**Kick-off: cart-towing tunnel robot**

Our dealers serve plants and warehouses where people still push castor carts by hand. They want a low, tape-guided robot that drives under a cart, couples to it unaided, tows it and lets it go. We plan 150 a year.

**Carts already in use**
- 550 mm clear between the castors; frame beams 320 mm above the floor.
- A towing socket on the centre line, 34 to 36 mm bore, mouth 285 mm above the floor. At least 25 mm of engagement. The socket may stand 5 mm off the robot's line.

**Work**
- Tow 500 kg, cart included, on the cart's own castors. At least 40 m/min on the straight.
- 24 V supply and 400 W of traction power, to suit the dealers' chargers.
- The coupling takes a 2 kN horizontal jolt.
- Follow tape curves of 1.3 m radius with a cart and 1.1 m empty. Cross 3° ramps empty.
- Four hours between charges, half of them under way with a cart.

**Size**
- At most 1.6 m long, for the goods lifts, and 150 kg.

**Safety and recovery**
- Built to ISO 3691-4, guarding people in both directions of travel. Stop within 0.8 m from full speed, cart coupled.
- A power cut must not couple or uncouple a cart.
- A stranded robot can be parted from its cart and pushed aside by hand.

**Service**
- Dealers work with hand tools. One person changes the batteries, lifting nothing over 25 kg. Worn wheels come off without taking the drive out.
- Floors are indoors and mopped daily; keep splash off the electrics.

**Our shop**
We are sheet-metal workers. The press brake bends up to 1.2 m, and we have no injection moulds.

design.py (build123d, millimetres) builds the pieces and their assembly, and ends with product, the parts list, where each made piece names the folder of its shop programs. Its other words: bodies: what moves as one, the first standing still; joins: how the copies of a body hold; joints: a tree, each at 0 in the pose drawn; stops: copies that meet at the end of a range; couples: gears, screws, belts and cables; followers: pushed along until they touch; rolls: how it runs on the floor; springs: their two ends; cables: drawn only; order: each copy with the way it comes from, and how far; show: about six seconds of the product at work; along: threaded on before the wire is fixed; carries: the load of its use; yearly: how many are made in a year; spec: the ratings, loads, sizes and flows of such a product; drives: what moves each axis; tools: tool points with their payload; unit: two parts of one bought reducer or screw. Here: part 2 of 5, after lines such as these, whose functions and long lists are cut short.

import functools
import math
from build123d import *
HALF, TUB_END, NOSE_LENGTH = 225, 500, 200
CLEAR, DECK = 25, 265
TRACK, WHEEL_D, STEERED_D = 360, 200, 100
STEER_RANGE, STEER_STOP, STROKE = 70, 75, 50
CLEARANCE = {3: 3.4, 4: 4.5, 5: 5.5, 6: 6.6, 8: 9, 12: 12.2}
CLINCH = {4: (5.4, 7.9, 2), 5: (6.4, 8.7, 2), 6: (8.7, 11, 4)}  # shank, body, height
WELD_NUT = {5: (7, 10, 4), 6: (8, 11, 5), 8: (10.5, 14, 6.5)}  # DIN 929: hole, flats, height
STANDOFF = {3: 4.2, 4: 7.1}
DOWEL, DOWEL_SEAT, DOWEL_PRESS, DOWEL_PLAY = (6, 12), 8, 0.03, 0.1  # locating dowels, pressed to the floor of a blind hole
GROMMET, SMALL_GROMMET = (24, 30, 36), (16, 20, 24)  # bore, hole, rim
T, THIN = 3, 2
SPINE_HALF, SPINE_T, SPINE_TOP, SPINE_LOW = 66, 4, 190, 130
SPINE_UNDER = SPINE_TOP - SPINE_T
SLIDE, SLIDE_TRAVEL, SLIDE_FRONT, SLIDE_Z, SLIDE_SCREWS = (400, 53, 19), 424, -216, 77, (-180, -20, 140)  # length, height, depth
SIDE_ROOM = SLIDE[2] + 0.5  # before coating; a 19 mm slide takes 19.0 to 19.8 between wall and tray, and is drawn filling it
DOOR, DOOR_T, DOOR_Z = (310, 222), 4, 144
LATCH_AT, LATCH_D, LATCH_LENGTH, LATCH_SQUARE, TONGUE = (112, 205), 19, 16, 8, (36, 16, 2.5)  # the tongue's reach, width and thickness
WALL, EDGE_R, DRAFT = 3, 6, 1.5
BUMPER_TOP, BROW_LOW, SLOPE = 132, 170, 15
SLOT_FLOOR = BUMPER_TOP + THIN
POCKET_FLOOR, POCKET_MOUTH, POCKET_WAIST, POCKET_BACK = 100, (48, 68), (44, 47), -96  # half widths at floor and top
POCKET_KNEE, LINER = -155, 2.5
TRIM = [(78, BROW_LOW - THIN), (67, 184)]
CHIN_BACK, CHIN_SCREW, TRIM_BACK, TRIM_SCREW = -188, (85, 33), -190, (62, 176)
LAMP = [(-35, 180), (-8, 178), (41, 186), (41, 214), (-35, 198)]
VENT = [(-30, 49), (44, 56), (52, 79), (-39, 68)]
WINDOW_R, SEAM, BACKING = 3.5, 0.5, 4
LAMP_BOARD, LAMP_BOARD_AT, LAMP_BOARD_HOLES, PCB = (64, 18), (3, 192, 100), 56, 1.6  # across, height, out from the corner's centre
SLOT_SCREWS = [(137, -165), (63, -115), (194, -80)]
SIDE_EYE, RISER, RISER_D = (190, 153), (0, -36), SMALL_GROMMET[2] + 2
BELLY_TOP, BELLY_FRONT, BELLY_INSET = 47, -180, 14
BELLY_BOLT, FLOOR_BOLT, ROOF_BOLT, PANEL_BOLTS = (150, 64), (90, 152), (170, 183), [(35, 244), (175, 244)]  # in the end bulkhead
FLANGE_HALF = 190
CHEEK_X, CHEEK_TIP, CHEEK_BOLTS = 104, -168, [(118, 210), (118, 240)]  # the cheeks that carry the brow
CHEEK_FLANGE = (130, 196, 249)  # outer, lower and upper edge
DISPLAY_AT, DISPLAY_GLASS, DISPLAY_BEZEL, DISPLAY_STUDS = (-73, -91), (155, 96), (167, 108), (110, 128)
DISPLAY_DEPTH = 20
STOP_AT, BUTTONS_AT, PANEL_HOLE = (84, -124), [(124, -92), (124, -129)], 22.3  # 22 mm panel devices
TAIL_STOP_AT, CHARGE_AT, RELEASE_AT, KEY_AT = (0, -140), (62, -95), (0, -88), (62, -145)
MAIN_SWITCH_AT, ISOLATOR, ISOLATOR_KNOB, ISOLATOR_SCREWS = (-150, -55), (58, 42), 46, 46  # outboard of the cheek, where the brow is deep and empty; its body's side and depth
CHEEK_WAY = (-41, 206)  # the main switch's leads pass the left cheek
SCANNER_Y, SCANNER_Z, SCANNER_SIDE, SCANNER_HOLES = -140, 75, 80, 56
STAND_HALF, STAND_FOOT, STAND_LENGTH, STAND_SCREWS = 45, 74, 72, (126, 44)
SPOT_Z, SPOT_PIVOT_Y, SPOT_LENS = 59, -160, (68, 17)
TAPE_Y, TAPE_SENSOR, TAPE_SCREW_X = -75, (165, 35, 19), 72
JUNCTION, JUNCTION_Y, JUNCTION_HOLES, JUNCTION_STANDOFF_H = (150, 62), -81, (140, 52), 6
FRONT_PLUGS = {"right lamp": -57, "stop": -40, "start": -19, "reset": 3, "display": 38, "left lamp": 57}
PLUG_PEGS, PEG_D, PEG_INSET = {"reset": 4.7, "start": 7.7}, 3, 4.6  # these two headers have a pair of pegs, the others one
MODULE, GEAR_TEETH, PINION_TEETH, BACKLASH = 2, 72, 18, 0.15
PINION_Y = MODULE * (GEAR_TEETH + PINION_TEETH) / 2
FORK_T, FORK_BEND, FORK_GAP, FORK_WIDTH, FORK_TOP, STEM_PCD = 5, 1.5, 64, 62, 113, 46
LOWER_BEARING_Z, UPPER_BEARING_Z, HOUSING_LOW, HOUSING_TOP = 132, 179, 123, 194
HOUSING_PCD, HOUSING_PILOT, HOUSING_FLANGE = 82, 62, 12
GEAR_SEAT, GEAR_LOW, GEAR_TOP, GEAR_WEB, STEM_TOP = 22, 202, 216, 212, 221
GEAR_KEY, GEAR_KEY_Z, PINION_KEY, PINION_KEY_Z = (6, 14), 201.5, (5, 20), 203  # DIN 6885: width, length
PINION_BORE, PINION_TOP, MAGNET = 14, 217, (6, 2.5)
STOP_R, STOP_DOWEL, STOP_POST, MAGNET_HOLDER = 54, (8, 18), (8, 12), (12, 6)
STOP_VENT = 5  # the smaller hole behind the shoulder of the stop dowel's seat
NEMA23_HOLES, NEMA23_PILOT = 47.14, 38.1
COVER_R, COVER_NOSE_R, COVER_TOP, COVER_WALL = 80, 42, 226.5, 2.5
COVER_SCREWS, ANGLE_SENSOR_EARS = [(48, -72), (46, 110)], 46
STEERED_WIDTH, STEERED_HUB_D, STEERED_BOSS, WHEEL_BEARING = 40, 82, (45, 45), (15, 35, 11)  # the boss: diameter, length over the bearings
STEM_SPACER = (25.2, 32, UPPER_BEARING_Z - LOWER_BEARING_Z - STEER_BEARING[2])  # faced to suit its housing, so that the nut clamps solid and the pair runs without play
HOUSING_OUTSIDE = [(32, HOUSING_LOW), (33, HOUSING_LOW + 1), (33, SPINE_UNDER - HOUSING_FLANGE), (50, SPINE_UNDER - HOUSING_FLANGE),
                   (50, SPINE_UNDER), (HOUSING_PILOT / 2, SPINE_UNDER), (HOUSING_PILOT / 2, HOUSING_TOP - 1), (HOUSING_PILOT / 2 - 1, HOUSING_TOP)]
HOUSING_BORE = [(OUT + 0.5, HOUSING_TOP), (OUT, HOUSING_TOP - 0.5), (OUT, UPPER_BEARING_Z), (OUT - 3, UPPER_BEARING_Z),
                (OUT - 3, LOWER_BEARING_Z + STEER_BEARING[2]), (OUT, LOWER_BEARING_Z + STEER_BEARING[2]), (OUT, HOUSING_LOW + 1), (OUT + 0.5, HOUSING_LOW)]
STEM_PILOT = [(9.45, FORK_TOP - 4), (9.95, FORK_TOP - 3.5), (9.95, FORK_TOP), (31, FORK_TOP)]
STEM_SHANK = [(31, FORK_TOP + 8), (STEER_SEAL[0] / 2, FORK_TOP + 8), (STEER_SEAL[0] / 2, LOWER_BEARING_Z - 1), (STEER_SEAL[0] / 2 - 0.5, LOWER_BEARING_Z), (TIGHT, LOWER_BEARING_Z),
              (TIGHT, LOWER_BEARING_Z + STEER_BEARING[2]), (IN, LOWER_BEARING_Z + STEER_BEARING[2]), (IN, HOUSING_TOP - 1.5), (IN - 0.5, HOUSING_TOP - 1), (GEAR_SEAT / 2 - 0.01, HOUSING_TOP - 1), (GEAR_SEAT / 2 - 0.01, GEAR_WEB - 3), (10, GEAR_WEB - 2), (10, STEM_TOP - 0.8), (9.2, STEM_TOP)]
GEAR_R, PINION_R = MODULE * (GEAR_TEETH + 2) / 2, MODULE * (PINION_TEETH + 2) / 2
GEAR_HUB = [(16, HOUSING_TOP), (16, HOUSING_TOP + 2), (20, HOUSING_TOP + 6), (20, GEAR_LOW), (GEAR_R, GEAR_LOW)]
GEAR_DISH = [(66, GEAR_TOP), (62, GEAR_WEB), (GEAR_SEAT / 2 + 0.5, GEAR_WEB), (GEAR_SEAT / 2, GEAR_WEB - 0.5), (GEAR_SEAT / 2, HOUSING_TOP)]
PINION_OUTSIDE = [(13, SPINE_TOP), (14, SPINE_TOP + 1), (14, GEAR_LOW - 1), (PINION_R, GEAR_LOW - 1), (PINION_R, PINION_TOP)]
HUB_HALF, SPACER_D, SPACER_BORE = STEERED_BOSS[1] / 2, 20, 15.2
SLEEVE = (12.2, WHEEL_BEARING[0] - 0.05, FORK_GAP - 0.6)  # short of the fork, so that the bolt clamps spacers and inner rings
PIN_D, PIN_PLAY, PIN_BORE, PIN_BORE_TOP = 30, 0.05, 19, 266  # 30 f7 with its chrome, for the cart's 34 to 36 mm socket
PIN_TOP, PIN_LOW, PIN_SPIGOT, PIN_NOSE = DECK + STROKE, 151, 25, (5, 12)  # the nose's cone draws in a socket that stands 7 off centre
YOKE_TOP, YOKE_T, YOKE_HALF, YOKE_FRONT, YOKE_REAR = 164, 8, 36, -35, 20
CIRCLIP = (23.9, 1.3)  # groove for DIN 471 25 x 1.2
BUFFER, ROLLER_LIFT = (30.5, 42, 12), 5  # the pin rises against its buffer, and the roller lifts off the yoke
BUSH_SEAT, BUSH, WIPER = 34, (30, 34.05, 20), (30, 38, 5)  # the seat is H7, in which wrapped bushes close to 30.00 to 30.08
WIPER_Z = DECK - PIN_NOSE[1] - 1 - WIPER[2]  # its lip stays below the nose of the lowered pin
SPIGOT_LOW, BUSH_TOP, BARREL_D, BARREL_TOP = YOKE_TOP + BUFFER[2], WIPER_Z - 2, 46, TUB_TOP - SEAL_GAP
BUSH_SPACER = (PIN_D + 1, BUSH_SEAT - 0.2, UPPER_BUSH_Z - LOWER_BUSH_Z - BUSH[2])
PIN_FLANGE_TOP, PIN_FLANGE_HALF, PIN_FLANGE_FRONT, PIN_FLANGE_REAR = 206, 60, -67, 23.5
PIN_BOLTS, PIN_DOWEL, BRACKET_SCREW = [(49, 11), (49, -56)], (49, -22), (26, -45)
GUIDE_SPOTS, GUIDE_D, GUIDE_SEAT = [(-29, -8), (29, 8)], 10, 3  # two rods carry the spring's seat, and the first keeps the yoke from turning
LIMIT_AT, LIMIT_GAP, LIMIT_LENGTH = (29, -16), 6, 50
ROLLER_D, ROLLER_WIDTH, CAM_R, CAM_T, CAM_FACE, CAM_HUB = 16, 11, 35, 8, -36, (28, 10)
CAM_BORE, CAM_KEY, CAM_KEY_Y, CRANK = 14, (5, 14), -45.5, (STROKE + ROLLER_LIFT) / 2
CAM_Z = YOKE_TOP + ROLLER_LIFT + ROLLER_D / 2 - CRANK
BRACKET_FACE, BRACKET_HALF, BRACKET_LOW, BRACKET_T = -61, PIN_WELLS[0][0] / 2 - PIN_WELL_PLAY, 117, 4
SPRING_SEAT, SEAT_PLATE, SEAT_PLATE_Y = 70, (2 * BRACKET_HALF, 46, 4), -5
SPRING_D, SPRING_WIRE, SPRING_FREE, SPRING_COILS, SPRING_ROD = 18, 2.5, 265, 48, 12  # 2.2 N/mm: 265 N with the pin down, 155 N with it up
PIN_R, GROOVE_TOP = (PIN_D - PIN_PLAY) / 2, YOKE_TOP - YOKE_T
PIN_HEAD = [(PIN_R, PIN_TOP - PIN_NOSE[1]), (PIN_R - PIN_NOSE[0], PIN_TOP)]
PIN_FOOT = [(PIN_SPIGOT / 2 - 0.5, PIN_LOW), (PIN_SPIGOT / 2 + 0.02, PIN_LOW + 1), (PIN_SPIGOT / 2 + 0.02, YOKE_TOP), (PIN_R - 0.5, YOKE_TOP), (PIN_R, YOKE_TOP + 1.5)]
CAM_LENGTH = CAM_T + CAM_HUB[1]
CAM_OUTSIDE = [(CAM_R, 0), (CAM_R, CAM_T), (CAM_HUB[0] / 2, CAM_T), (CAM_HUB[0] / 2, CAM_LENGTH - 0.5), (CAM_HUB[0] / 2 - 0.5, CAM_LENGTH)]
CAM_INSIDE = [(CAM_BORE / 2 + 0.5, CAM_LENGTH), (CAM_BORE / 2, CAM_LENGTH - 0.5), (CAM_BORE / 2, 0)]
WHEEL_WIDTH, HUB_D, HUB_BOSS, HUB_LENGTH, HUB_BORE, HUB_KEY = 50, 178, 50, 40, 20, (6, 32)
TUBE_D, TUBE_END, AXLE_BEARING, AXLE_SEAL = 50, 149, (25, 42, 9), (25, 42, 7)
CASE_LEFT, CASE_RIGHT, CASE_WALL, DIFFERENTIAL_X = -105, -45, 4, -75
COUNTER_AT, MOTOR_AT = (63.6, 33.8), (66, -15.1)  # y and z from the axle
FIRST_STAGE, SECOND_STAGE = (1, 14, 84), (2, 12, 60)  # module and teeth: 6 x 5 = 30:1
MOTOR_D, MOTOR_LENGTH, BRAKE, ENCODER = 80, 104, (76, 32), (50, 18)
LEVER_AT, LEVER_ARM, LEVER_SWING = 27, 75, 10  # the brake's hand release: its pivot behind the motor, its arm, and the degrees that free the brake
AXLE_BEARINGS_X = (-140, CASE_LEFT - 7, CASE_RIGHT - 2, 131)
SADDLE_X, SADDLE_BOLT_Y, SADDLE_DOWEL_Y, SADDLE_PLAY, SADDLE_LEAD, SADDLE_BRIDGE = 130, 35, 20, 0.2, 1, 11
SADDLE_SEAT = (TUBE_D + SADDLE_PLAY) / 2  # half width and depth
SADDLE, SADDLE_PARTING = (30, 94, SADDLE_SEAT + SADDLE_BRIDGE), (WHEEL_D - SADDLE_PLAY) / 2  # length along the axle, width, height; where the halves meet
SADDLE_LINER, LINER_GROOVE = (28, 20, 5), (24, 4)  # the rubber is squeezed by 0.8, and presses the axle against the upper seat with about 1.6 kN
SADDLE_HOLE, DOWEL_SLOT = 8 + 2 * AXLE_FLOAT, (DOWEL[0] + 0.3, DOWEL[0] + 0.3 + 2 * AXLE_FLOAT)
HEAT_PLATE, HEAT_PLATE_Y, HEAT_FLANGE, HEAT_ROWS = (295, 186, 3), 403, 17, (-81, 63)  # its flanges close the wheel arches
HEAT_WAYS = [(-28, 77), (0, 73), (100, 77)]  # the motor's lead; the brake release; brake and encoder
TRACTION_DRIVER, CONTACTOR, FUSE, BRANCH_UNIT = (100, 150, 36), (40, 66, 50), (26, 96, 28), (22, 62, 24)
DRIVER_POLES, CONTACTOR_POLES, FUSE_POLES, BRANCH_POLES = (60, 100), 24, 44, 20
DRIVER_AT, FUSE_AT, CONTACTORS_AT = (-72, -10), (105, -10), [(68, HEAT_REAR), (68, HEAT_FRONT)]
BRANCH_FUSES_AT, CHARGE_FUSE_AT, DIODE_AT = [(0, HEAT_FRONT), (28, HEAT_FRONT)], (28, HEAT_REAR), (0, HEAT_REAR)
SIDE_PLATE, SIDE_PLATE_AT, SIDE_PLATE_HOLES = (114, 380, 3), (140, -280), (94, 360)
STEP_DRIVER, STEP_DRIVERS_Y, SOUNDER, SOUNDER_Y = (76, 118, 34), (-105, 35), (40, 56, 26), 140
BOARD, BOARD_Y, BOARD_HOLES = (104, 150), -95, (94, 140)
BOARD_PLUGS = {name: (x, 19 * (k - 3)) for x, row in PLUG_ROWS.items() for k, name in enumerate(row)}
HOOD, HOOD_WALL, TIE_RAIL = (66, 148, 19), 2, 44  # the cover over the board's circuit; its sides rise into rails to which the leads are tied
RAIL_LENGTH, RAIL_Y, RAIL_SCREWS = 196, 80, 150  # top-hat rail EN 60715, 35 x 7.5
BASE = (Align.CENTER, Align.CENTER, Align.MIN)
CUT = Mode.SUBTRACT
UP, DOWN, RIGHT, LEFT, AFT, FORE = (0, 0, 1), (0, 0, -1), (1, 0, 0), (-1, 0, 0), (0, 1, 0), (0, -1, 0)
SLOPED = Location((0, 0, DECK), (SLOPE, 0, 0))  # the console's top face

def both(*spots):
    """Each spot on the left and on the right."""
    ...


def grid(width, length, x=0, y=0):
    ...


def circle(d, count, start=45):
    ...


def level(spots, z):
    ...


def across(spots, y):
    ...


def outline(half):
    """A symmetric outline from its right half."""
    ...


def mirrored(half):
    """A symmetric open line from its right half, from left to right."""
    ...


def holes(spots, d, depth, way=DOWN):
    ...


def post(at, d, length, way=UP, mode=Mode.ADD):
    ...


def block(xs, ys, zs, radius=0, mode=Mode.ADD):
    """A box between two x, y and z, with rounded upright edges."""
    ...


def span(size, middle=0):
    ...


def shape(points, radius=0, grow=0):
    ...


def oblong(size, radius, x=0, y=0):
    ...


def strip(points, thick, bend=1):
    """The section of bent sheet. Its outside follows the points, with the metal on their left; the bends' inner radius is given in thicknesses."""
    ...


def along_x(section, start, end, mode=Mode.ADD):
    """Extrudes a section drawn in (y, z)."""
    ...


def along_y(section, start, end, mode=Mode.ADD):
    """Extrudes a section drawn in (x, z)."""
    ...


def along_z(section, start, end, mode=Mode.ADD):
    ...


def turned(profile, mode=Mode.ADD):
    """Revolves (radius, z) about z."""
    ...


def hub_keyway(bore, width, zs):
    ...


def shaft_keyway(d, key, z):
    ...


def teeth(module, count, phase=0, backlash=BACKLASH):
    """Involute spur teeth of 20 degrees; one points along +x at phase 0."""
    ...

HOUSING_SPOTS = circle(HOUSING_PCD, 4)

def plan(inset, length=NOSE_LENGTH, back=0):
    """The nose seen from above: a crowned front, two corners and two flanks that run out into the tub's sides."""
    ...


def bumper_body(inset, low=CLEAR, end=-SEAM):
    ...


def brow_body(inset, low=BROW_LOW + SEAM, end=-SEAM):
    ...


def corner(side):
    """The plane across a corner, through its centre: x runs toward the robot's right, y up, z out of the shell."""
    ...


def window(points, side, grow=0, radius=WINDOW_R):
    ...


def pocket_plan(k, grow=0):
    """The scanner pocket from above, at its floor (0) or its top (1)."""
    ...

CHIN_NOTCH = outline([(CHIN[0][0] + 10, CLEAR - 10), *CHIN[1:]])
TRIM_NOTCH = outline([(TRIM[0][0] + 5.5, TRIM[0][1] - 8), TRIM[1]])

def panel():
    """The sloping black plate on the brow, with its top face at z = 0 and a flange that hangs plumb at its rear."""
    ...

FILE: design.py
def make_tail_panel():
    with BuildPart() as plate:
        panel()
        holes(level([TAIL_STOP_AT, CHARGE_AT, RELEASE_AT, KEY_AT], 0), PANEL_HOLE, THIN)
        holes([(*MAIN_SWITCH_AT, 0)], ISOLATOR_KNOB + 1, THIN)
        holes(level(grid(ISOLATOR_SCREWS, ISOLATOR_SCREWS, *MAIN_SWITCH_AT), 0), CLEARANCE[4], THIN)
    return plate.part


def under_panel(y, depth=THIN):
    """The (y, z) of a place on the sloping panel, so far under its top face."""
    return tuple((SLOPED * Pos(0, y, -depth)).position)[1:]


def cheek(relief=()):
    """Takes a foot on the brow into the end bulkhead: the panel lies on its top edge, and its heel bears on the roof's flange."""
    (outer, low, high), (inner, _), root = CHEEK_FLANGE, span(T, CHEEK_X), -2 * T - 2
    tip, roof = under_panel(CHEEK_TIP), BROW_LOW + 1.5
    top = [(root, under_panel(0)[1] + (root - under_panel(0)[0]) * math.tan(math.radians(SLOPE))), *relief, tip]
    along_x(shape([*top, (tip[0], roof + 10), (-THIN - 3, roof), (-THIN, roof + 3), (-THIN, low - T), (root, low - T)], 1), *span(T, CHEEK_X))
    along_z(strip([(outer, 0), (inner, 0), (inner, root)], T), low, high)
    holes(across(CHEEK_BOLTS, 0), CLEARANCE[5], T, FORE)


def make_right_cheek():
    with BuildPart() as part:
        cheek()
    return part.part


def make_left_cheek():
    """Passes under the display."""
    front, rear = span(DISPLAY_BEZEL[1] + 14, DISPLAY_AT[1])
    depth = THIN + DISPLAY_DEPTH + 2
    with BuildPart() as right:
        cheek([under_panel(rear), under_panel(rear, depth), under_panel(front, depth), under_panel(front)])
        holes([(CHEEK_X - T / 2, *CHEEK_WAY)], GROMMET[1], T, RIGHT)
    with BuildPart() as part:
        add(mirror(right.part, Plane.YZ, mode=Mode.PRIVATE))
    return part.part


def shelf(inset, low, thick, high, half):
    """A plate in the nose's plan, with a flange turned up against the bulkhead."""
    along_z(plan(inset, back=-2 * thick), low, low + thick)
    along_x(strip([(-4 * thick, low), (0, low), (0, high)], thick), -half, half)


def make_slot_floor():
    with BuildPart() as plate:
        shelf(9, BUMPER_TOP, THIN, BROW_LOW - THIN - 0.5, HALF - 12)
        along_z(shape(pocket_plan(1), WINDOW_R), BUMPER_TOP, SLOT_FLOOR, CUT)
        holes(level(both(*SLOT_SCREWS), SLOT_FLOOR), CLEARANCE[5], THIN)
        holes([(*RISER, SLOT_FLOOR)], SMALL_GROMMET[1], THIN)
        holes(across(both(FLOOR_BOLT), 0), CLEARANCE[5], THIN, FORE)
        holes(across(both(SIDE_EYE), 0), 18.5, THIN, FORE)
    return plate.part


JUNCTION_SPOTS = grid(*JUNCTION_HOLES, 0, JUNCTION_Y)


def make_slot_roof():
    low, root = BROW_LOW - THIN, TRIM_BACK + 2 * THIN
    with BuildPart() as plate:
        shelf(1, low, THIN, ROOF_BOLT[1] + 11, FLANGE_HALF)
        block(span(2 * TRIM[0][0] + 2), (-NOSE_LENGTH, root + 2), (low, BROW_LOW), mode=CUT)
        along_x(strip([(TRIM_BACK, TRIM[1][1]), (TRIM_BACK, low), (root + 4, low)], THIN), *span(2 * TRIM_SCREW[0] + 18))
        holes(across(both(TRIM_SCREW), TRIM_BACK), CLINCH[4][0], THIN, AFT)
        holes(across(both(ROOF_BOLT), 0), CLEARANCE[5], THIN, FORE)
        holes([(*RISER, BROW_LOW)], SMALL_GROMMET[1], THIN)
        holes(level(JUNCTION_SPOTS, BROW_LOW), STANDOFF[3], THIN)
    return plate.part


def make_belly():
    """Aluminium, so that the tape sensor under it reads true."""
    low = BELLY_TOP - T
    with BuildPart() as plate:
        shelf(BELLY_INSET, low, T, BELLY_BOLT[1] + 12, FLANGE_HALF)
        block(span(2 * HALF), (-NOSE_LENGTH, BELLY_FRONT), (low, BELLY_TOP), mode=CUT)
        for x, z in both(CHIN_SCREW):
            along_x(strip([(BELLY_FRONT + 5, BELLY_TOP), (CHIN_BACK, BELLY_TOP), (CHIN_BACK, CLEAR)], T), *span(20, x))
        holes(across(both(CHIN_SCREW), CHIN_BACK), CLINCH[4][0], T, AFT)
        holes(across(both(BELLY_BOLT), 0), CLEARANCE[5], T, FORE)
        holes(level(grid(*STAND_SCREWS, 0, SCANNER_Y), BELLY_TOP), CLINCH[5][0], T)
        holes(both((TAPE_SCREW_X, TAPE_Y, BELLY_TOP)), CLEARANCE[4], T)
        holes([(0, TAPE_Y, BELLY_TOP)], 16, T)
    return plate.part


def make_scanner_stand():
    half = [(STAND_HALF, SCANNER_Z - T), (STAND_HALF, BELLY_TOP), (STAND_FOOT, BELLY_TOP)]
    with BuildPart() as stand:
        along_y(strip(mirrored(half), T), *span(STAND_LENGTH))
        holes(level(grid(*STAND_SCREWS), BELLY_TOP + T), CLEARANCE[5], T)
        holes(level(grid(SCANNER_HOLES, SCANNER_HOLES), SCANNER_Z), CLEARANCE[4], T)
        holes([(-STAND_HALF - T, SPOT_PIVOT_Y - SCANNER_Y, SPOT_Z + 2)], CLEARANCE[4], 2 * (STAND_HALF + T), RIGHT)
    return stand.part


def pocket_body(grow):
    with BuildPart() as body:
        loft([Pos(0, 0, z) * shape(pocket_plan(k, grow)) for k, z in enumerate((POCKET_FLOOR - grow, SLOT_FLOOR))], ruled=True)
    return body.part


def make_pocket():
    """The black trough round the scanner, behind the bumper's notch."""
    under = BUMPER_TOP - WALL
    x, y = SLOT_SCREWS[1]
    with BuildPart() as liner:
        add(pocket_body(LINER + 1))
        block(span(2 * x + 20), span(24, y), (under - LINER, under), 5)
        add(pocket_body(0), mode=CUT)
        add(bumper_body(WALL + SEAM), mode=Mode.INTERSECT)
        block(span(SCANNER_SIDE + 2), span(SCANNER_SIDE + 2, SCANNER_Y), (POCKET_FLOOR - 10, POCKET_FLOOR), 11, CUT)
        holes(both((x, y, under)), CLEARANCE[5], LINER)
    return liner.part


def inlay(body, notch, low, back):
    """Fills a notch in the front of a shell, flush outside and flat behind, with a rim that backs the shell's edge."""
    with BuildPart() as face:
        along_y(shape(notch, WINDOW_R, -SEAM), -NOSE_LENGTH, back)
        add(body(0, low), mode=Mode.INTERSECT)
    with BuildPart() as rim:
        along_y(shape(notch, WINDOW_R, BACKING), -NOSE_LENGTH, back)
        add(body(WALL + SEAM, low), mode=Mode.INTERSECT)
    return face.part, rim.part


CHIN_SEAT, TRIM_SEAT = CHIN_BACK - 6, TRIM_BACK - 6  # spot faces under the screw heads


def make_chin():
    with BuildPart() as chin:
        add(inlay(bumper_body, CHIN_NOTCH, CLEAR, CHIN_BACK))
        along_y(oblong([size + 2 for size in SPOT_LENS], 4, 0, SPOT_Z), -NOSE_LENGTH, CHIN_BACK, CUT)
        holes(across(both(CHIN_SCREW), CHIN_BACK), CLEARANCE[4], 10, FORE)
        holes(across(both(CHIN_SCREW), CHIN_SEAT), 8.5, 10, FORE)
    return chin.part


def make_trim():
    with BuildPart() as trim:
        face, rim = inlay(brow_body, TRIM_NOTCH, TRIM[0][1], TRIM_BACK)
        add(rim)
        block(span(2 * HALF), (-NOSE_LENGTH, 0), (0, BROW_LOW + 1), mode=CUT)
        add(face)
        holes(across(both(TRIM_SCREW), TRIM_BACK), CLEARANCE[4], 10, FORE)
        holes(across(both(TRIM_SCREW), TRIM_SEAT), 8.5, 10, FORE)
    return trim.part


def filler(body, points, side):
    """Fills a corner window flush, with a rim that is bonded behind the shell."""
    with BuildPart() as rim:
        add(window(points, side, BACKING))
        add(body(WALL + 0.1), mode=Mode.INTERSECT)
    with BuildPart() as face:
        add(window(points, side, -SEAM))
        add(body(0), mode=Mode.INTERSECT)
        add(rim.part)
        add(body(WALL + 2.5), mode=CUT)
    return face.part


def lamp_board_place(side):
    u, z, out = LAMP_BOARD_AT
    return corner(side).location * Pos(side * u, z, out - PCB)


LAMP_SCREW_SPOTS = both((LAMP_BOARD_HOLES / 2, 0))


def lens(side):
    add(filler(brow_body, LAMP, side))
    with BuildPart() as bosses:
        with Locations(*[lamp_board_place(side) * Pos(*spot, PCB) for spot in LAMP_SCREW_SPOTS]):
            Cylinder(3.5, 20, align=BASE)
            Cylinder(1.15, 10, align=BASE, mode=CUT)
        add(brow_body(WALL), mode=Mode.INTERSECT)
    add(bosses.part)


def make_right_lens():
    with BuildPart() as part:
        lens(1)
    return part.part


def make_left_lens():
    with BuildPart() as part:
        add(mirror(make_right_lens(), Plane.YZ, mode=Mode.PRIVATE))
    return part.part


def make_right_vent():
    (u0, z0), (u1, z1), (u2, z2), (u3, z3) = VENT
    with BuildPart() as vent:
        add(filler(bumper_body, VENT, 1))
        for f in (0.3, 0.7):
            a, b = (u0 + 6, z0 + f * (z3 - z0) + 0.5), (u1 - 4, z1 + f * (z2 - z1) - 1)
            add(window([(a[0], a[1] - 1.5), (b[0], b[1] - 1.5), (b[0], b[1] + 1.5), (a[0], a[1] + 1.5)], 1, radius=1), mode=CUT)
    return vent.part


def make_left_vent():
    with BuildPart() as part:
        add(mirror(make_right_vent(), Plane.YZ, mode=Mode.PRIVATE))
    return part.part


def make_lamp_board():
    with BuildPart() as board:
        Box(*LAMP_BOARD, PCB, align=BASE)
        holes(level(LAMP_SCREW_SPOTS, PCB), 3.2, PCB)
    return board.part


def make_junction_board():
    with BuildPart() as board:
        Box(*JUNCTION, PCB, align=BASE)
        holes(level(grid(*JUNCTION_HOLES), PCB), 3.2, PCB)
        holes([(u, PEG_INSET - JUNCTION[1] / 2, PCB) for name, x in FRONT_PLUGS.items() for u in set(span(PLUG_PEGS.get(name, 0), x))], PEG_D, PCB)
    return board.part


# ---- Steering
STEM_SPOTS = circle(STEM_PCD, 4)
STEERED_Z = STEERED_D / 2
DRILL_POINT = math.tan(math.radians(31))  # the rise of a 118 degree point


def make_steering_housing():
    with BuildPart() as housing:
        turned(HOUSING_OUTSIDE + HOUSING_BORE)
        holes(level(HOUSING_SPOTS, SPINE_UNDER), 8, HOUSING_FLANGE)
    return housing.part


def make_stem():
    with BuildPart() as stem:
        turned([(0, STEM_PILOT[0][1]), *STEM_PILOT, *STEM_SHANK, (0, STEM_TOP)])
        holes(level(STEM_SPOTS, FORK_TOP), 6, 8, UP)
        holes([(0, 0, STEM_TOP)], MAGNET_HOLDER[0] + 0.1, MAGNET_HOLDER[1])
        shaft_keyway(GEAR_SEAT, GEAR_KEY, GEAR_KEY_Z)
    return stem.part


def make_magnet_holder():
    """Keeps the stem's steel from shunting the sensor's magnet."""
    d, height = MAGNET_HOLDER
    with BuildPart() as holder:
        Cylinder(d / 2, height, align=BASE)
        holes([(0, 0, height)], MAGNET[0] + 0.1, MAGNET[1])
    return holder.part


def make_fork():
    out, tip = FORK_GAP / 2 + FORK_T, 15
    with BuildPart() as fork:
        along_y(strip([(out, STEERED_Z - tip), (out, FORK_TOP), (-out, FORK_TOP), (-out, STEERED_Z - tip)], FORK_T, FORK_BEND), *span(FORK_WIDTH))
        along_x(shape(outline([(tip, STEERED_Z - tip), (FORK_WIDTH / 2, STEERED_Z + 2 * tip), (FORK_WIDTH / 2, FORK_TOP + 20)]), 8), -out, out, Mode.INTERSECT)
        holes([(-out, 0, STEERED_Z)], CLEARANCE[12], 2 * out, RIGHT)
        holes([(0, 0, FORK_TOP)], 20.2, FORK_T)
        holes(level(STEM_SPOTS, FORK_TOP), CLEARANCE[6], FORK_T)
    return fork.part


def make_steering_gear():
    with BuildPart() as gear:
        turned([*GEAR_HUB, (GEAR_R + 1, GEAR_LOW), (GEAR_R + 1, GEAR_TOP), *GEAR_DISH])
        along_z(teeth(MODULE, GEAR_TEETH), HOUSING_TOP, GEAR_TOP, Mode.INTERSECT)
        hub_keyway(GEAR_SEAT, GEAR_KEY[0], (HOUSING_TOP, GEAR_TOP))
        seat, vent = (STOP_DOWEL[0] - DOWEL_PRESS) / 2, STOP_VENT / 2
        with Locations((0, -STOP_R, GEAR_LOW)):
            Cone(seat + 0.5, seat, 0.5, align=BASE, mode=CUT)
            Cylinder(seat, DOWEL_SEAT, align=BASE, mode=CUT)
        with Locations((0, -STOP_R, GEAR_LOW + DOWEL_SEAT)):
            Cone(seat, vent, DRILL_POINT * (seat - vent), align=BASE, mode=CUT)
            Cylinder(vent, GEAR_TOP - GEAR_LOW, align=BASE, mode=CUT)
    return gear.part


def make_pinion():
    with BuildPart() as pinion:
        turned([(PINION_BORE / 2 + 0.5, SPINE_TOP), *PINION_OUTSIDE[:3], (PINION_R + 1, GEAR_LOW - 1), (PINION_R + 1, PINION_TOP), (PINION_BORE / 2, PINION_TOP), (PINION_BORE / 2, SPINE_TOP + 0.5)])
        along_z(teeth(MODULE, PINION_TEETH), SPINE_TOP, PINION_TOP, Mode.INTERSECT)
        hub_keyway(PINION_BORE, PINION_KEY[0], (SPINE_TOP, PINION_TOP))
    return pinion.part


def hull(circles):
    """The outline round circles given as (x, y, r), in anticlockwise order."""
    touch = []
    for (x0, y0, r0), (x1, y1, r1) in zip(circles, circles[1:] + circles[:1]):
        a = math.atan2(y1 - y0, x1 - x0) - math.acos((r0 - r1) / math.hypot(x1 - x0, y1 - y0))
        touch += [(x0 + r0 * math.cos(a), y0 + r0 * math.sin(a)), (x1 + r1 * math.cos(a), y1 + r1 * math.sin(a))]
    with BuildSketch() as sketch:
        add(shape(touch))
        for x, y, r in circles:
            with Locations((x, y)):
                Circle(r)
    return sketch.sketch


SENSOR_BOSS = 8


def make_gear_cover():
    rounds = lambda inset: hull([(0, 0, COVER_R - inset), (0, PINION_Y, COVER_NOSE_R - inset)])
    with BuildPart() as cover:
        along_z(rounds(0), SPINE_TOP, COVER_TOP)
        fillet(cover.edges().group_by(Axis.Z)[-1], COVER_WALL)
        for spot in both(*COVER_SCREWS):
            post((*spot, SPINE_TOP), 20, 4)
        along_z(rounds(COVER_WALL), SPINE_TOP, COVER_TOP - COVER_WALL, CUT)
        for spot in both((ANGLE_SENSOR_EARS / 2, 0)):
            post((*spot, COVER_TOP), 9, SENSOR_BOSS)
        holes(level(both(*COVER_SCREWS), SPINE_TOP + 4), CLEARANCE[4], 4)
        holes(both((ANGLE_SENSOR_EARS / 2, 0, COVER_TOP + SENSOR_BOSS)), 2.3, SENSOR_BOSS + 1)
        holes([(0, 0, COVER_TOP)], 18.6, COVER_WALL)
    return cover.part


OUTER_SPACER, INNER_SPACER = FORK_GAP / 2 - HUB_HALF, 2 * (HUB_HALF - WHEEL_BEARING[2])


def make_ring(bore, d, length):
    with BuildPart() as ring:
        Cylinder(d / 2, length, align=BASE)
        holes([(0, 0, 0)], bore, length, UP)
    return ring.part


def make_stem_spacer():
    return make_ring(*STEM_SPACER)


def make_outer_spacer():
    return make_ring(SPACER_BORE, SPACER_D, OUTER_SPACER)


def make_axle_sleeve():
    with BuildPart() as sleeve:
        add(make_ring(*SLEEVE))
        chamfer(sleeve.edges().sort_by(SortBy.LENGTH).filter_by(GeomType.CIRCLE)[-2:].sort_by(Axis.Z)[-1], 0.5)
    return sleeve.part


# ---- Tow pin
PIN_MOTOR_SPOTS = grid(NEMA23_HOLES, NEMA23_HOLES, 0, CAM_Z)
SPRING_ROD_LENGTH, GUIDE_LENGTH = PIN_BORE_TOP - STROKE - 2 - SPRING_SEAT, SPINE_TOP + GUIDE_SEAT - SPRING_SEAT
ROD_THREAD, ROD_HOLE = 15, 19


def make_pin_housing():
    flange = PIN_FLANGE_TOP - SPINE_TOP
    seat, land, wiper = BUSH_SEAT / 2, BUSH_SPACER[0] / 2, WIPER[1] / 2
    with BuildPart() as housing:
        block(span(2 * PIN_FLANGE_HALF), (PIN_FLANGE_FRONT, PIN_FLANGE_REAR), (SPINE_TOP, PIN_FLANGE_TOP), 6)
        post((0, 0, PIN_FLANGE_TOP), BARREL_D, BARREL_TOP - PIN_FLANGE_TOP)
        post((0, 0, SPIGOT_LOW), BUFFER[1], SPINE_TOP - SPIGOT_LOW)
        turned([(0, SPIGOT_LOW), (seat + 0.5, SPIGOT_LOW), (seat, SPIGOT_LOW + 0.5), (seat, BUSH_TOP), (land, BUSH_TOP), (land, WIPER_Z),
                (wiper, WIPER_Z), (wiper, BARREL_TOP - 0.5), (wiper + 0.5, BARREL_TOP), (0, BARREL_TOP)], CUT)
        holes(level(both(*PIN_BOLTS), PIN_FLANGE_TOP), CLEARANCE[8], flange)
        holes(level(both(BRACKET_SCREW) + GUIDE_SPOTS, PIN_FLANGE_TOP), CLEARANCE[6], flange)
        holes(level(GUIDE_SPOTS, SPINE_TOP), GUIDE_D + 0.1, GUIDE_SEAT, UP)
        holes(level(both(PIN_DOWEL), SPINE_TOP), DOWEL[0] - DOWEL_PRESS, DOWEL_SEAT, UP)
        holes([(*LIMIT_AT, PIN_FLANGE_TOP)], 12.5, flange)
    return housing.part


def make_bush_spacer():
    """The lower bush is pressed against it, and the upper one against the housing's shoulder."""
    return make_ring(*BUSH_SPACER)


def make_tow_pin():
    with BuildPart() as pin:
        turned([(PIN_BORE / 2, PIN_BORE_TOP), (PIN_BORE / 2, PIN_LOW), *PIN_FOOT, *PIN_HEAD, (0, PIN_TOP), (0, PIN_BORE_TOP)])
        turned([(CIRCLIP[0] / 2, GROOVE_TOP), (CIRCLIP[0] / 2, GROOVE_TOP - CIRCLIP[1]), (PIN_R, GROOVE_TOP - CIRCLIP[1]), (PIN_R, GROOVE_TOP)], CUT)
    return pin.part


def make_yoke():
    with BuildPart() as yoke:
        block(span(2 * YOKE_HALF), (YOKE_FRONT, YOKE_REAR), (0, YOKE_T), 3)
        holes([(0, 0, YOKE_T)], PIN_SPIGOT, YOKE_T)
        for (x, y), play in zip(GUIDE_SPOTS, (0.4, 2)):
            block((x - math.copysign(GUIDE_D / 2 + 2, x), math.copysign(2 * YOKE_HALF, x)), span(GUIDE_D + play, y), (0, YOKE_T), 2, CUT)
    return yoke.part


def make_cam():
    """A crank disc; its roller stands at +y. A key at +x drives it, and a set screw at -x keeps it against the shaft's shoulder."""
    with BuildPart() as cam:
        turned(CAM_OUTSIDE + CAM_INSIDE)
        hub_keyway(CAM_BORE, CAM_KEY[0], (0, CAM_LENGTH))
        holes([(0, CRANK, 0)], 6, CAM_T, UP)
        holes([(0, 0, CAM_T + CAM_HUB[1] / 2)], 4, CAM_HUB[0], LEFT)
    return cam.part


def make_pin_bracket():
    with BuildPart() as bracket:
        along_x(strip([(CAM_FACE, SPINE_TOP), (BRACKET_FACE, SPINE_TOP), (BRACKET_FACE, BRACKET_LOW)], BRACKET_T), -BRACKET_HALF, BRACKET_HALF)
        holes([(0, BRACKET_FACE, CAM_Z)], NEMA23_PILOT + 0.4, BRACKET_T, AFT)
        holes(across(PIN_MOTOR_SPOTS, BRACKET_FACE), CLEARANCE[5], BRACKET_T, AFT)
        holes(level(both(BRACKET_SCREW), SPINE_TOP), WELD_NUT[6][0], BRACKET_T)
    return bracket.part


def make_spring_seat():
    width, length, thick = SEAT_PLATE
    with BuildPart() as seat:
        block(span(width), span(length, SEAT_PLATE_Y), (0, thick), 4)
        holes(level([(0, 0), *GUIDE_SPOTS], thick), CLEARANCE[6], thick)
        holes([(*LIMIT_AT, thick)], 12.5, thick)
    return seat.part


def tapped_end(z, way):
    holes([(0, 0, z)], 6, ROD_THREAD, way)
    holes([(0, 0, z)], 5, ROD_HOLE, way)


def make_guide_rod():
    with BuildPart() as rod:
        Cylinder(GUIDE_D / 2, GUIDE_LENGTH, align=BASE)
        chamfer(rod.edges().sort_by(Axis.Z)[-1], 0.5)
        tapped_end(0, UP)
        tapped_end(GUIDE_LENGTH, DOWN)
    return rod.part


def make_spring_rod():
    with BuildPart() as rod:
        Cylinder(SPRING_ROD / 2, SPRING_ROD_LENGTH, align=BASE)
        chamfer(rod.edges().sort_by(Axis.Z)[-1], 1.5)
        tapped_end(0, UP)
    return rod.part


def make_pin_spring():
    return make_ring(SPRING_D - 2 * SPRING_WIRE, SPRING_D, PIN_BORE_TOP - SPRING_SEAT)


# ---- Drive axle
def make_saddle():
    """Half of a clamp round the axle tube's square pad. The halves close solid, so that the bolts' 15 kN pass through the ears and neither through the bridge nor the wheel bearing."""
    with BuildPart() as saddle:
        block(span(SADDLE[0]), span(SADDLE[1]), (0, SADDLE[2]))
        along_x(shape(outline([(SADDLE_SEAT + SADDLE_LEAD, 0), (SADDLE_SEAT, SADDLE_LEAD), (SADDLE_SEAT, SADDLE_SEAT)])), *span(SADDLE[0]), CUT)
        block(span(SADDLE[0]), span(LINER_GROOVE[0]), (SADDLE_SEAT, SADDLE_SEAT + LINER_GROOVE[1]), mode=CUT)
        holes([(0, y, SADDLE[2]) for y in span(2 * SADDLE_BOLT_Y)], SADDLE_HOLE, SADDLE[2])
        holes([(0, y, SADDLE[2]) for y in span(2 * SADDLE_DOWEL_Y)], DOWEL[0] - DOWEL_PRESS, DOWEL_SEAT)
    return saddle.part


# ---- Plates and boards of the controls
def ear_spots(size, x=0, y=0):
    """The two fixing holes of a unit with ears at its ends."""
    return [(x, y + side * (size[1] / 2 - 5)) for side in (-1, 1)]

HEAT_UNITS = [(TRACTION_DRIVER, [DRIVER_AT]), (CONTACTOR, CONTACTORS_AT), (FUSE, [FUSE_AT]), (BRANCH_UNIT, [*BRANCH_FUSES_AT, CHARGE_FUSE_AT, DIODE_AT])]
HEAT_UNIT_SPOTS = [spot for size, places in HEAT_UNITS for place in places for spot in ear_spots(size, *place)]
DRIVER_UNIT_SPOTS = [*[s for y in STEP_DRIVERS_Y for s in ear_spots(STEP_DRIVER, 0, y)], *ear_spots(SOUNDER, 0, SOUNDER_Y)]
DRIVER_POLE_SPOTS = [(x, y) for x, y in grid(*DRIVER_POLES) if x > 0 or y < 0]  # minus, plus, motor
HEAT_PLATE_SPOTS = both(*[(SADDLE_X, y) for y in HEAT_ROWS])
BOARD_SPOTS = grid(*BOARD_HOLES, 0, BOARD_Y)
RAIL_SPOTS = [(0, y) for y in span(RAIL_SCREWS, RAIL_Y)]


def mounting_plate(size, spots, d):
    block(span(size[0]), span(size[1]), (0, size[2]), 4)
    holes(level(spots, size[2]), CLEARANCE[d], size[2])


def make_heat_plate():
    """Carries the power units, and is the lid of the axle's well."""
    width, length, thick = HEAT_PLATE
    with BuildPart() as plate:
        along_y(strip([(-width / 2, HEAT_FLANGE), (-width / 2, 0), (width / 2, 0), (width / 2, HEAT_FLANGE)], thick), *span(length))
        holes(level(HEAT_PLATE_SPOTS, thick), CLEARANCE[5], thick)
        holes(level(HEAT_UNIT_SPOTS, thick), CLINCH[4][0], thick)
        holes(level(HEAT_WAYS, thick), SMALL_GROMMET[1], thick)
    return plate.part


def make_driver_plate():
    with BuildPart() as plate:
        mounting_plate(SIDE_PLATE, grid(*SIDE_PLATE_HOLES), 4)
        holes(level(DRIVER_UNIT_SPOTS, SIDE_PLATE[2]), CLINCH[4][0], SIDE_PLATE[2])
    return plate.part


def make_control_plate():
    with BuildPart() as plate:
        mounting_plate(SIDE_PLATE, grid(*SIDE_PLATE_HOLES), 4)
        holes(level(RAIL_SPOTS, SIDE_PLATE[2]), CLINCH[4][0], SIDE_PLATE[2])
        holes(level(BOARD_SPOTS, SIDE_PLATE[2]), STANDOFF[3], SIDE_PLATE[2])
    return plate.part


def make_controller_board():
    with BuildPart() as board:
        Box(*BOARD, PCB, align=BASE)
        holes(level(grid(*BOARD_HOLES), PCB), 3.2, PCB)
    return board.part


def make_board_cover():
    """Stands on the board between its two rows of plugs, under the board's screws."""
    width, length, height = HOOD
    with BuildPart() as cover:
        for y in span(BOARD_HOLES[1]):
            block(span(BOARD_HOLES[0] + 8), span(8, y), (0, HOOD_WALL), 3)
        block(span(width), span(length), (0, height))
        for x in span(width - HOOD_WALL):
            block(span(HOOD_WALL, x), span(length), (height, TIE_RAIL))
        block(span(width - 2 * HOOD_WALL), span(length - 2 * HOOD_WALL), (0, height - HOOD_WALL), mode=CUT)
        holes([(-width / 2, y + dy, TIE_RAIL - 6) for y in sorted({y for _, y in BOARD_PLUGS.values()}) for dy in span(9)], 4, width, RIGHT)
        holes(level(grid(*BOARD_HOLES), HOOD_WALL), CLEARANCE[3], HOOD_WALL)
    return cover.part


def make_rail():
    with BuildPart() as rail:
        along_y(shape(outline([(13.5, 0), (13.5, 6.5), (17.5, 6.5), (17.5, 7.5), (12.5, 7.5), (12.5, 1)])), *span(RAIL_LENGTH))
        holes([(0, y, 1) for y in span(RAIL_SCREWS)], CLEARANCE[4], 1)
    return rail.part


# ---- Bought: the transaxle, drawn along z, which is the robot's x; its x and y are the robot's y and z
AXLE_FRAME = Plane.YZ.location
FIRST_MESH, SECOND_MESH = (CASE_RIGHT - 16, CASE_RIGHT - 6), (CASE_LEFT + 7, CASE_LEFT + 23)
MOTOR_END = CASE_RIGHT + MOTOR_LENGTH


# sockets on the motor's rim: place along the axle, radius, and degrees aft of upright
MOTOR_SOCKET, HALL_SOCKET, BRAKE_SOCKET = (HEAT_WAYS[0][0], MOTOR_D / 2, 30), (35, MOTOR_D / 2, 25), (MOTOR_END + 10, BRAKE[0] / 2, 40)
ENCODER_SOCKETS = [(MOTOR_END + BRAKE[1] + ENCODER[1] / 2, ENCODER[0] / 2, angle) for angle in (25, 75)]
LEVER_X, LEVER_WIDTH, STIRRUP, ABUTMENT = MOTOR_END + LEVER_AT, 8, (38.5, 42, THIN), 4  # the stirrup's inside half width and height, and its thickness


def motor_socket(socket, d):
    x, r, angle = socket
    way = Vector(math.sin(math.radians(angle)), math.cos(math.radians(angle)))
    sockets([way * r + Vector(0, 0, x)], d, tuple(way))


def pitch_d(stage, k):
    return stage[0] * stage[k]


def make_transaxle_case():
    rounds = lambda inset: hull([(0, 0, 68 - inset), (*MOTOR_AT, 44 - inset), (*COUNTER_AT, 49 - inset)])
    with BuildPart() as case:
        along_z(rounds(0), CASE_LEFT, CASE_RIGHT)
        post((0, 0, -TUBE_END), TUBE_D - 1, 2 * TUBE_END)
        for x in span(2 * SADDLE_X):
            block(span(TUBE_D), span(TUBE_D), span(SADDLE[0] + 6, x), 5)
            for side in (-1, 1):  # collars, tapered to lead the saddles in
                with BuildSketch(Plane.XY.offset(x + side * (SADDLE[0] / 2 + 0.1))) as pad:
                    RectangleRounded(TUBE_D, TUBE_D, 5)
                extrude(pad.sketch, amount=1, dir=(0, 0, side), taper=-63)
                block(span(TUBE_D + 4), span(TUBE_D + 4), span(2, x + side * (SADDLE[0] / 2 + 2.1)), 7)
        along_z(rounds(CASE_WALL), CASE_LEFT + CASE_WALL, CASE_RIGHT - CASE_WALL, CUT)
        holes([(0, 0, -TUBE_END)], 38, 2 * TUBE_END, UP)
        for start, end in ((-TUBE_END, AXLE_BEARINGS_X[0] + AXLE_BEARING[2]), (AXLE_BEARINGS_X[1], AXLE_BEARINGS_X[2] + AXLE_BEARING[2]), (AXLE_BEARINGS_X[3], TUBE_END)):
            holes([(0, 0, start)], AXLE_BEARING[1], end - start, UP)
        holes([(*COUNTER_AT, CASE_LEFT + 1)], 12.1, CASE_RIGHT - CASE_LEFT - 2, UP)
        holes([(*MOTOR_AT, CASE_RIGHT)], 16, CASE_WALL)
    return case.part


def make_differential():
    # ring gear and carrier; the teeth of the bought unit and its bevel gears are left undrawn
    with BuildPart() as carrier:
        post((0, 0, SECOND_MESH[0]), pitch_d(SECOND_STAGE, 2) - 0.4, SECOND_MESH[1] - SECOND_MESH[0])
        post((0, 0, SECOND_MESH[0]), 52, FIRST_MESH[1] - SECOND_MESH[0])
        start = AXLE_BEARINGS_X[1] + AXLE_BEARING[2] + 0.1
        post((0, 0, start), 30, AXLE_BEARINGS_X[2] - 0.1 - start)
        holes([(0, 0, CASE_LEFT)], AXLE_BEARING[0] + 0.1, CASE_RIGHT - CASE_LEFT, UP)
    return carrier.part


def make_countershaft():
    with BuildPart() as shaft:
        post((0, 0, CASE_LEFT + 1.1), 12, CASE_RIGHT - CASE_LEFT - 2.2)
        post((0, 0, SECOND_MESH[0]), pitch_d(SECOND_STAGE, 1) - 0.4, FIRST_MESH[0] - SECOND_MESH[0])
        post((0, 0, FIRST_MESH[0]), pitch_d(FIRST_STAGE, 2) - 0.4, FIRST_MESH[1] - FIRST_MESH[0])
    return shaft.part


HUB_KEY_Z = HUB_LENGTH / 2
AXLE_THREAD = (HUB_LENGTH - 1, HUB_LENGTH + 20)


def shaft_end(d, length, lead=0.5):
    turned([(0, 0), (d / 2, 0), (d / 2, length - lead), (d / 2 - lead, length), (0, length)])


def make_half_shaft(length):
    """From the hub's shoulder at z = 0 inward to the differential."""
    with BuildPart() as shaft:
        post((0, 0, 0), AXLE_BEARING[0], length, DOWN)
        shaft_end(HUB_BORE, AXLE_THREAD[0], 1)
        post((0, 0, 0), 12, AXLE_THREAD[1])
        shaft_keyway(HUB_BORE, HUB_KEY, HUB_KEY_Z)
    return shaft.part


def make_motor_stator():
    with BuildPart() as stator:
        post((0, 0, CASE_RIGHT), MOTOR_D, MOTOR_LENGTH)
        holes([(0, 0, CASE_RIGHT + 12)], 45, MOTOR_LENGTH - 24, UP)
        holes([(0, 0, CASE_RIGHT)], 12.1, MOTOR_LENGTH, UP)
        motor_socket(MOTOR_SOCKET, 16)
        motor_socket(HALL_SOCKET, 10)
    return stator.part


def make_motor_rotor():
    with BuildPart() as rotor:
        post((0, 0, FIRST_MESH[0]), 12, MOTOR_END + BRAKE[1] + ENCODER[1] - 4 - FIRST_MESH[0])
        post((0, 0, FIRST_MESH[0]), pitch_d(FIRST_STAGE, 1) - 0.4, FIRST_MESH[1] - FIRST_MESH[0])
        post((0, 0, CASE_RIGHT + 12.2), 44, MOTOR_LENGTH - 24.4)
    return rotor.part


def make_brake():
    """With trunnions for its release lever, and an abutment for the sheath of the lever's cable."""
    with BuildPart() as brake:
        post((0, 0, MOTOR_END), *BRAKE)
        post((-STIRRUP[0] - THIN, 0, LEVER_X), 4, 2 * (STIRRUP[0] + THIN), RIGHT)
        block(span(12), (0, LEVER_ARM + 7), (MOTOR_END, MOTOR_END + ABUTMENT), 3)
        holes([(0, LEVER_ARM, MOTOR_END)], 6, ABUTMENT, UP)
        holes([(0, 0, MOTOR_END)], 12.1, BRAKE[1], UP)
        motor_socket(BRAKE_SOCKET, 10)
    return brake.part


def make_brake_lever():
    half, height, thick = STIRRUP
    with BuildPart() as lever:
        along_z(strip(mirrored([(20, height), (half, 20), (half, -5)]), thick), *span(LEVER_WIDTH, LEVER_X))
        post((0, height + 1, LEVER_X), 6, LEVER_ARM + 4 - height, AFT)
        holes([(-half - thick, 0, LEVER_X)], 4.1, 2 * (half + thick), RIGHT)
    return lever.part


def make_encoder():
    with BuildPart() as encoder:
        post((0, 0, MOTOR_END + BRAKE[1]), *ENCODER)
        holes([(0, 0, MOTOR_END + BRAKE[1])], 12.4, ENCODER[1] - 3, UP)
        for socket in ENCODER_SOCKETS:
            motor_socket(socket, 10)
    return encoder.part


# ---- Bought: wheels, with cast polyurethane bonded to a cast-iron centre
def wheel_centre(d, zs, boss, boss_zs, wall):
    middle = sum(boss_zs) / 2
    post((0, 0, zs[0]), d, zs[1] - zs[0])
    holes([(0, 0, zs[0])], d - 2 * wall, zs[1] - zs[0], UP)
    post((0, 0, middle - wall / 2), d - wall, wall)
    post((0, 0, boss_zs[0]), boss, boss_zs[1] - boss_zs[0])


def make_drive_hub():
    with BuildPart() as hub:
        wheel_centre(HUB_D, (0, WHEEL_WIDTH), HUB_BOSS, (0, HUB_LENGTH), 7.5)
        turned([(0, 0), (HUB_BORE / 2 + 1, 0), (HUB_BORE / 2, 1), (HUB_BORE / 2, HUB_LENGTH), (0, HUB_LENGTH)], CUT)
        hub_keyway(HUB_BORE, HUB_KEY[0], (0, HUB_LENGTH))
    return hub.part


def make_steered_hub():
    with BuildPart() as hub:
        wheel_centre(STEERED_HUB_D, span(STEERED_WIDTH), STEERED_BOSS[0], span(STEERED_BOSS[1] - 1), 5)
        holes([(0, 0, HUB_HALF)], WHEEL_BEARING[1] - 4, 2 * HUB_HALF)
        for way in (UP, DOWN):
            holes([Vector(way) * INNER_SPACER / 2], WHEEL_BEARING[1], WHEEL_BEARING[2], way)
    return hub.part


def make_tyre(hub_d, d, zs):
    with BuildPart() as tread:
        post((0, 0, zs[0]), d, zs[1] - zs[0])
        fillet(tread.edges().filter_by(GeomType.CIRCLE), 3)
        holes([(0, 0, zs[0])], hub_d, zs[1] - zs[0], UP)
    return tread.part


# ---- Bought: the drawer's slides, with their backs at z = 0; balls and cages are left undrawn
HALF_TRAVEL, STOP_TAB = SLIDE_TRAVEL / 2, (SLIDE_FRONT, SLIDE_FRONT + THIN)
STOP_LUG = STOP_TAB[1] + HALF_TRAVEL


def slide_rail(half, d):
    along_x(shape(outline(half)), SLIDE_FRONT, SLIDE_FRONT + SLIDE[0])
    holes([(x, 0, 0) for x in SLIDE_SCREWS], d, SIDE_ROOM, UP)


def make_cabinet_rail():
    edge = SLIDE[1] / 2
    with BuildPart() as rail:
        slide_rail([(edge, 0), (edge, 17), (22, 17), (22, 15), (edge - THIN, 15), (edge - THIN, THIN)], CLEARANCE[5])
        block(STOP_TAB, (10, 18), (THIN, 5))
    return rail.part


def make_middle_rail():
    """Its holes let the cabinet rail's screws through."""
    with BuildPart() as rail:
        slide_rail([(22.4, 5.5), (22.4, 2.1), (24.4, 2.1), (24.4, 14.9), (16.6, 14.9), (16.6, 11.1), (19.1, 11.1), (19.1, 7.5)], 11)
        block((STOP_LUG, STOP_LUG + THIN), (10, 18), (2.5, 5.5))
        block(STOP_TAB, (7, 14), (7.5, 12))
    return rail.part


def make_drawer_rail():
    with BuildPart() as rail:
        slide_rail([(16.5, SIDE_ROOM), (16.5, 11), (19, 11), (19, 7.6), (14.5, 7.6), (14.5, SIDE_ROOM - THIN)], CLEARANCE[5])
    return rail.part


def make_slide_catch():
    """A spring leaf in the drawer rail: it rides over the middle rail's tab on the way in, and butts on it on the way out until a finger presses it flat."""
    web, thick = SIDE_ROOM - THIN, 0.8
    line = [(STOP_LUG, 10), (STOP_LUG + 6, 10), (STOP_LUG + 40, web), (STOP_LUG + 55, web)]
    with BuildPart() as leaf:
        along_y(shape([*line, *[(x, z - thick) for x, z in line[::-1]]]), 7, 14)
    return leaf.part


# ---- Bought: the door's quarter-turn latches, with the door's face at z = 0
TONGUE_SEAT = -LATCH_LENGTH - 0.2
TONGUE_BACK = TONGUE_SEAT - TONGUE[2]


def make_latch_housing():
    with BuildPart() as housing:
        turned([(6.05, -LATCH_LENGTH), (LATCH_D / 2, -LATCH_LENGTH), (LATCH_D / 2, 0), (13, 0), (12, 1.5), (6.05, 1.5)])
    return housing.part


def make_latch_plug():
    with BuildPart() as plug:
        post((0, 0, TONGUE_SEAT), 12, 1.5 - TONGUE_SEAT)
        block(span(LATCH_SQUARE), span(LATCH_SQUARE), (TONGUE_BACK + 0.2, TONGUE_SEAT), 1)
        holes([(0, 0, TONGUE_BACK)], 6, 12, UP)
        hexagon(6, (-4, 1.5), CUT)
    return plug.part


def make_latch_tongue():
    reach, width, thick = TONGUE
    grip = -DOOR_T - T - thick
    with BuildPart() as tongue:
        along_y(strip([(-width / 2, TONGUE_BACK), (17, TONGUE_BACK), (17, grip), (reach, grip)], thick), *span(width))
        block(span(LATCH_SQUARE + 0.1), span(LATCH_SQUARE + 0.1), (TONGUE_BACK, TONGUE_SEAT), mode=CUT)
    return tongue.part


# ---- Bought: steering and pin drives
GEARHEAD, PIN_GEARHEAD, STEPPER, JOURNAL = (60, 50), (60, 56), (57, 56), 17
PIN_BRAKE = (46, 25)  # on the pin motor's tail: springs apply it, 24 V frees it
GEARHEAD_SPOTS = level(grid(NEMA23_HOLES, NEMA23_HOLES), 0)


def make_gearmotor(head, side):
    """A stepper behind its planetary head, with its socket on one side; the flange is at z = 0 and the shaft points to +z."""
    with BuildPart() as motor:
        block(span(head[0]), span(head[0]), (-12, 0), 5)
        post((0, 0, 0), head[0] - 2, head[1], DOWN)
        block(span(STEPPER[0]), span(STEPPER[0]), (-head[1] - STEPPER[1], -head[1]), 5)
        post((0, 0, 0), NEMA23_PILOT, 2)
        holes([(0, 0, 2)], JOURNAL + 0.1, 22)
        holes(GEARHEAD_SPOTS, 5, 10)
        sockets([Vector(side) * STEPPER[0] / 2 - Vector(0, 0, head[1] + STEPPER[1] / 2)], 14, side)
    return motor.part


def make_pin_motor():
    tail = -PIN_GEARHEAD[1] - STEPPER[1]
    with BuildPart() as motor:
        add(make_gearmotor(PIN_GEARHEAD, AFT))
        post((0, 0, tail), *PIN_BRAKE, DOWN)
        sockets([(0, PIN_BRAKE[0] / 2, tail - PIN_BRAKE[1] / 2)], 10, AFT)
    return motor.part


def make_steering_motor_shaft():
    top = PINION_TOP - 1 - SPINE_UNDER
    with BuildPart() as shaft:
        post((0, 0, SPINE_T), JOURNAL, SPINE_T + 19.9, DOWN)
        shaft_end(PINION_BORE, top)
        shaft_keyway(PINION_BORE, PINION_KEY, PINION_KEY_Z - SPINE_UNDER)
        holes([(0, 0, top)], 5, 12)
    return shaft.part


def make_pin_motor_shaft():
    shoulder = CAM_FACE - CAM_LENGTH - BRACKET_FACE
    with BuildPart() as shaft:
        post((0, 0, shoulder), JOURNAL, shoulder + 19.9, DOWN)
        shaft_end(CAM_BORE, shoulder + CAM_LENGTH - 0.5)
        shaft_keyway(CAM_BORE, CAM_KEY, CAM_KEY_Y - BRACKET_FACE)
    return shaft.part
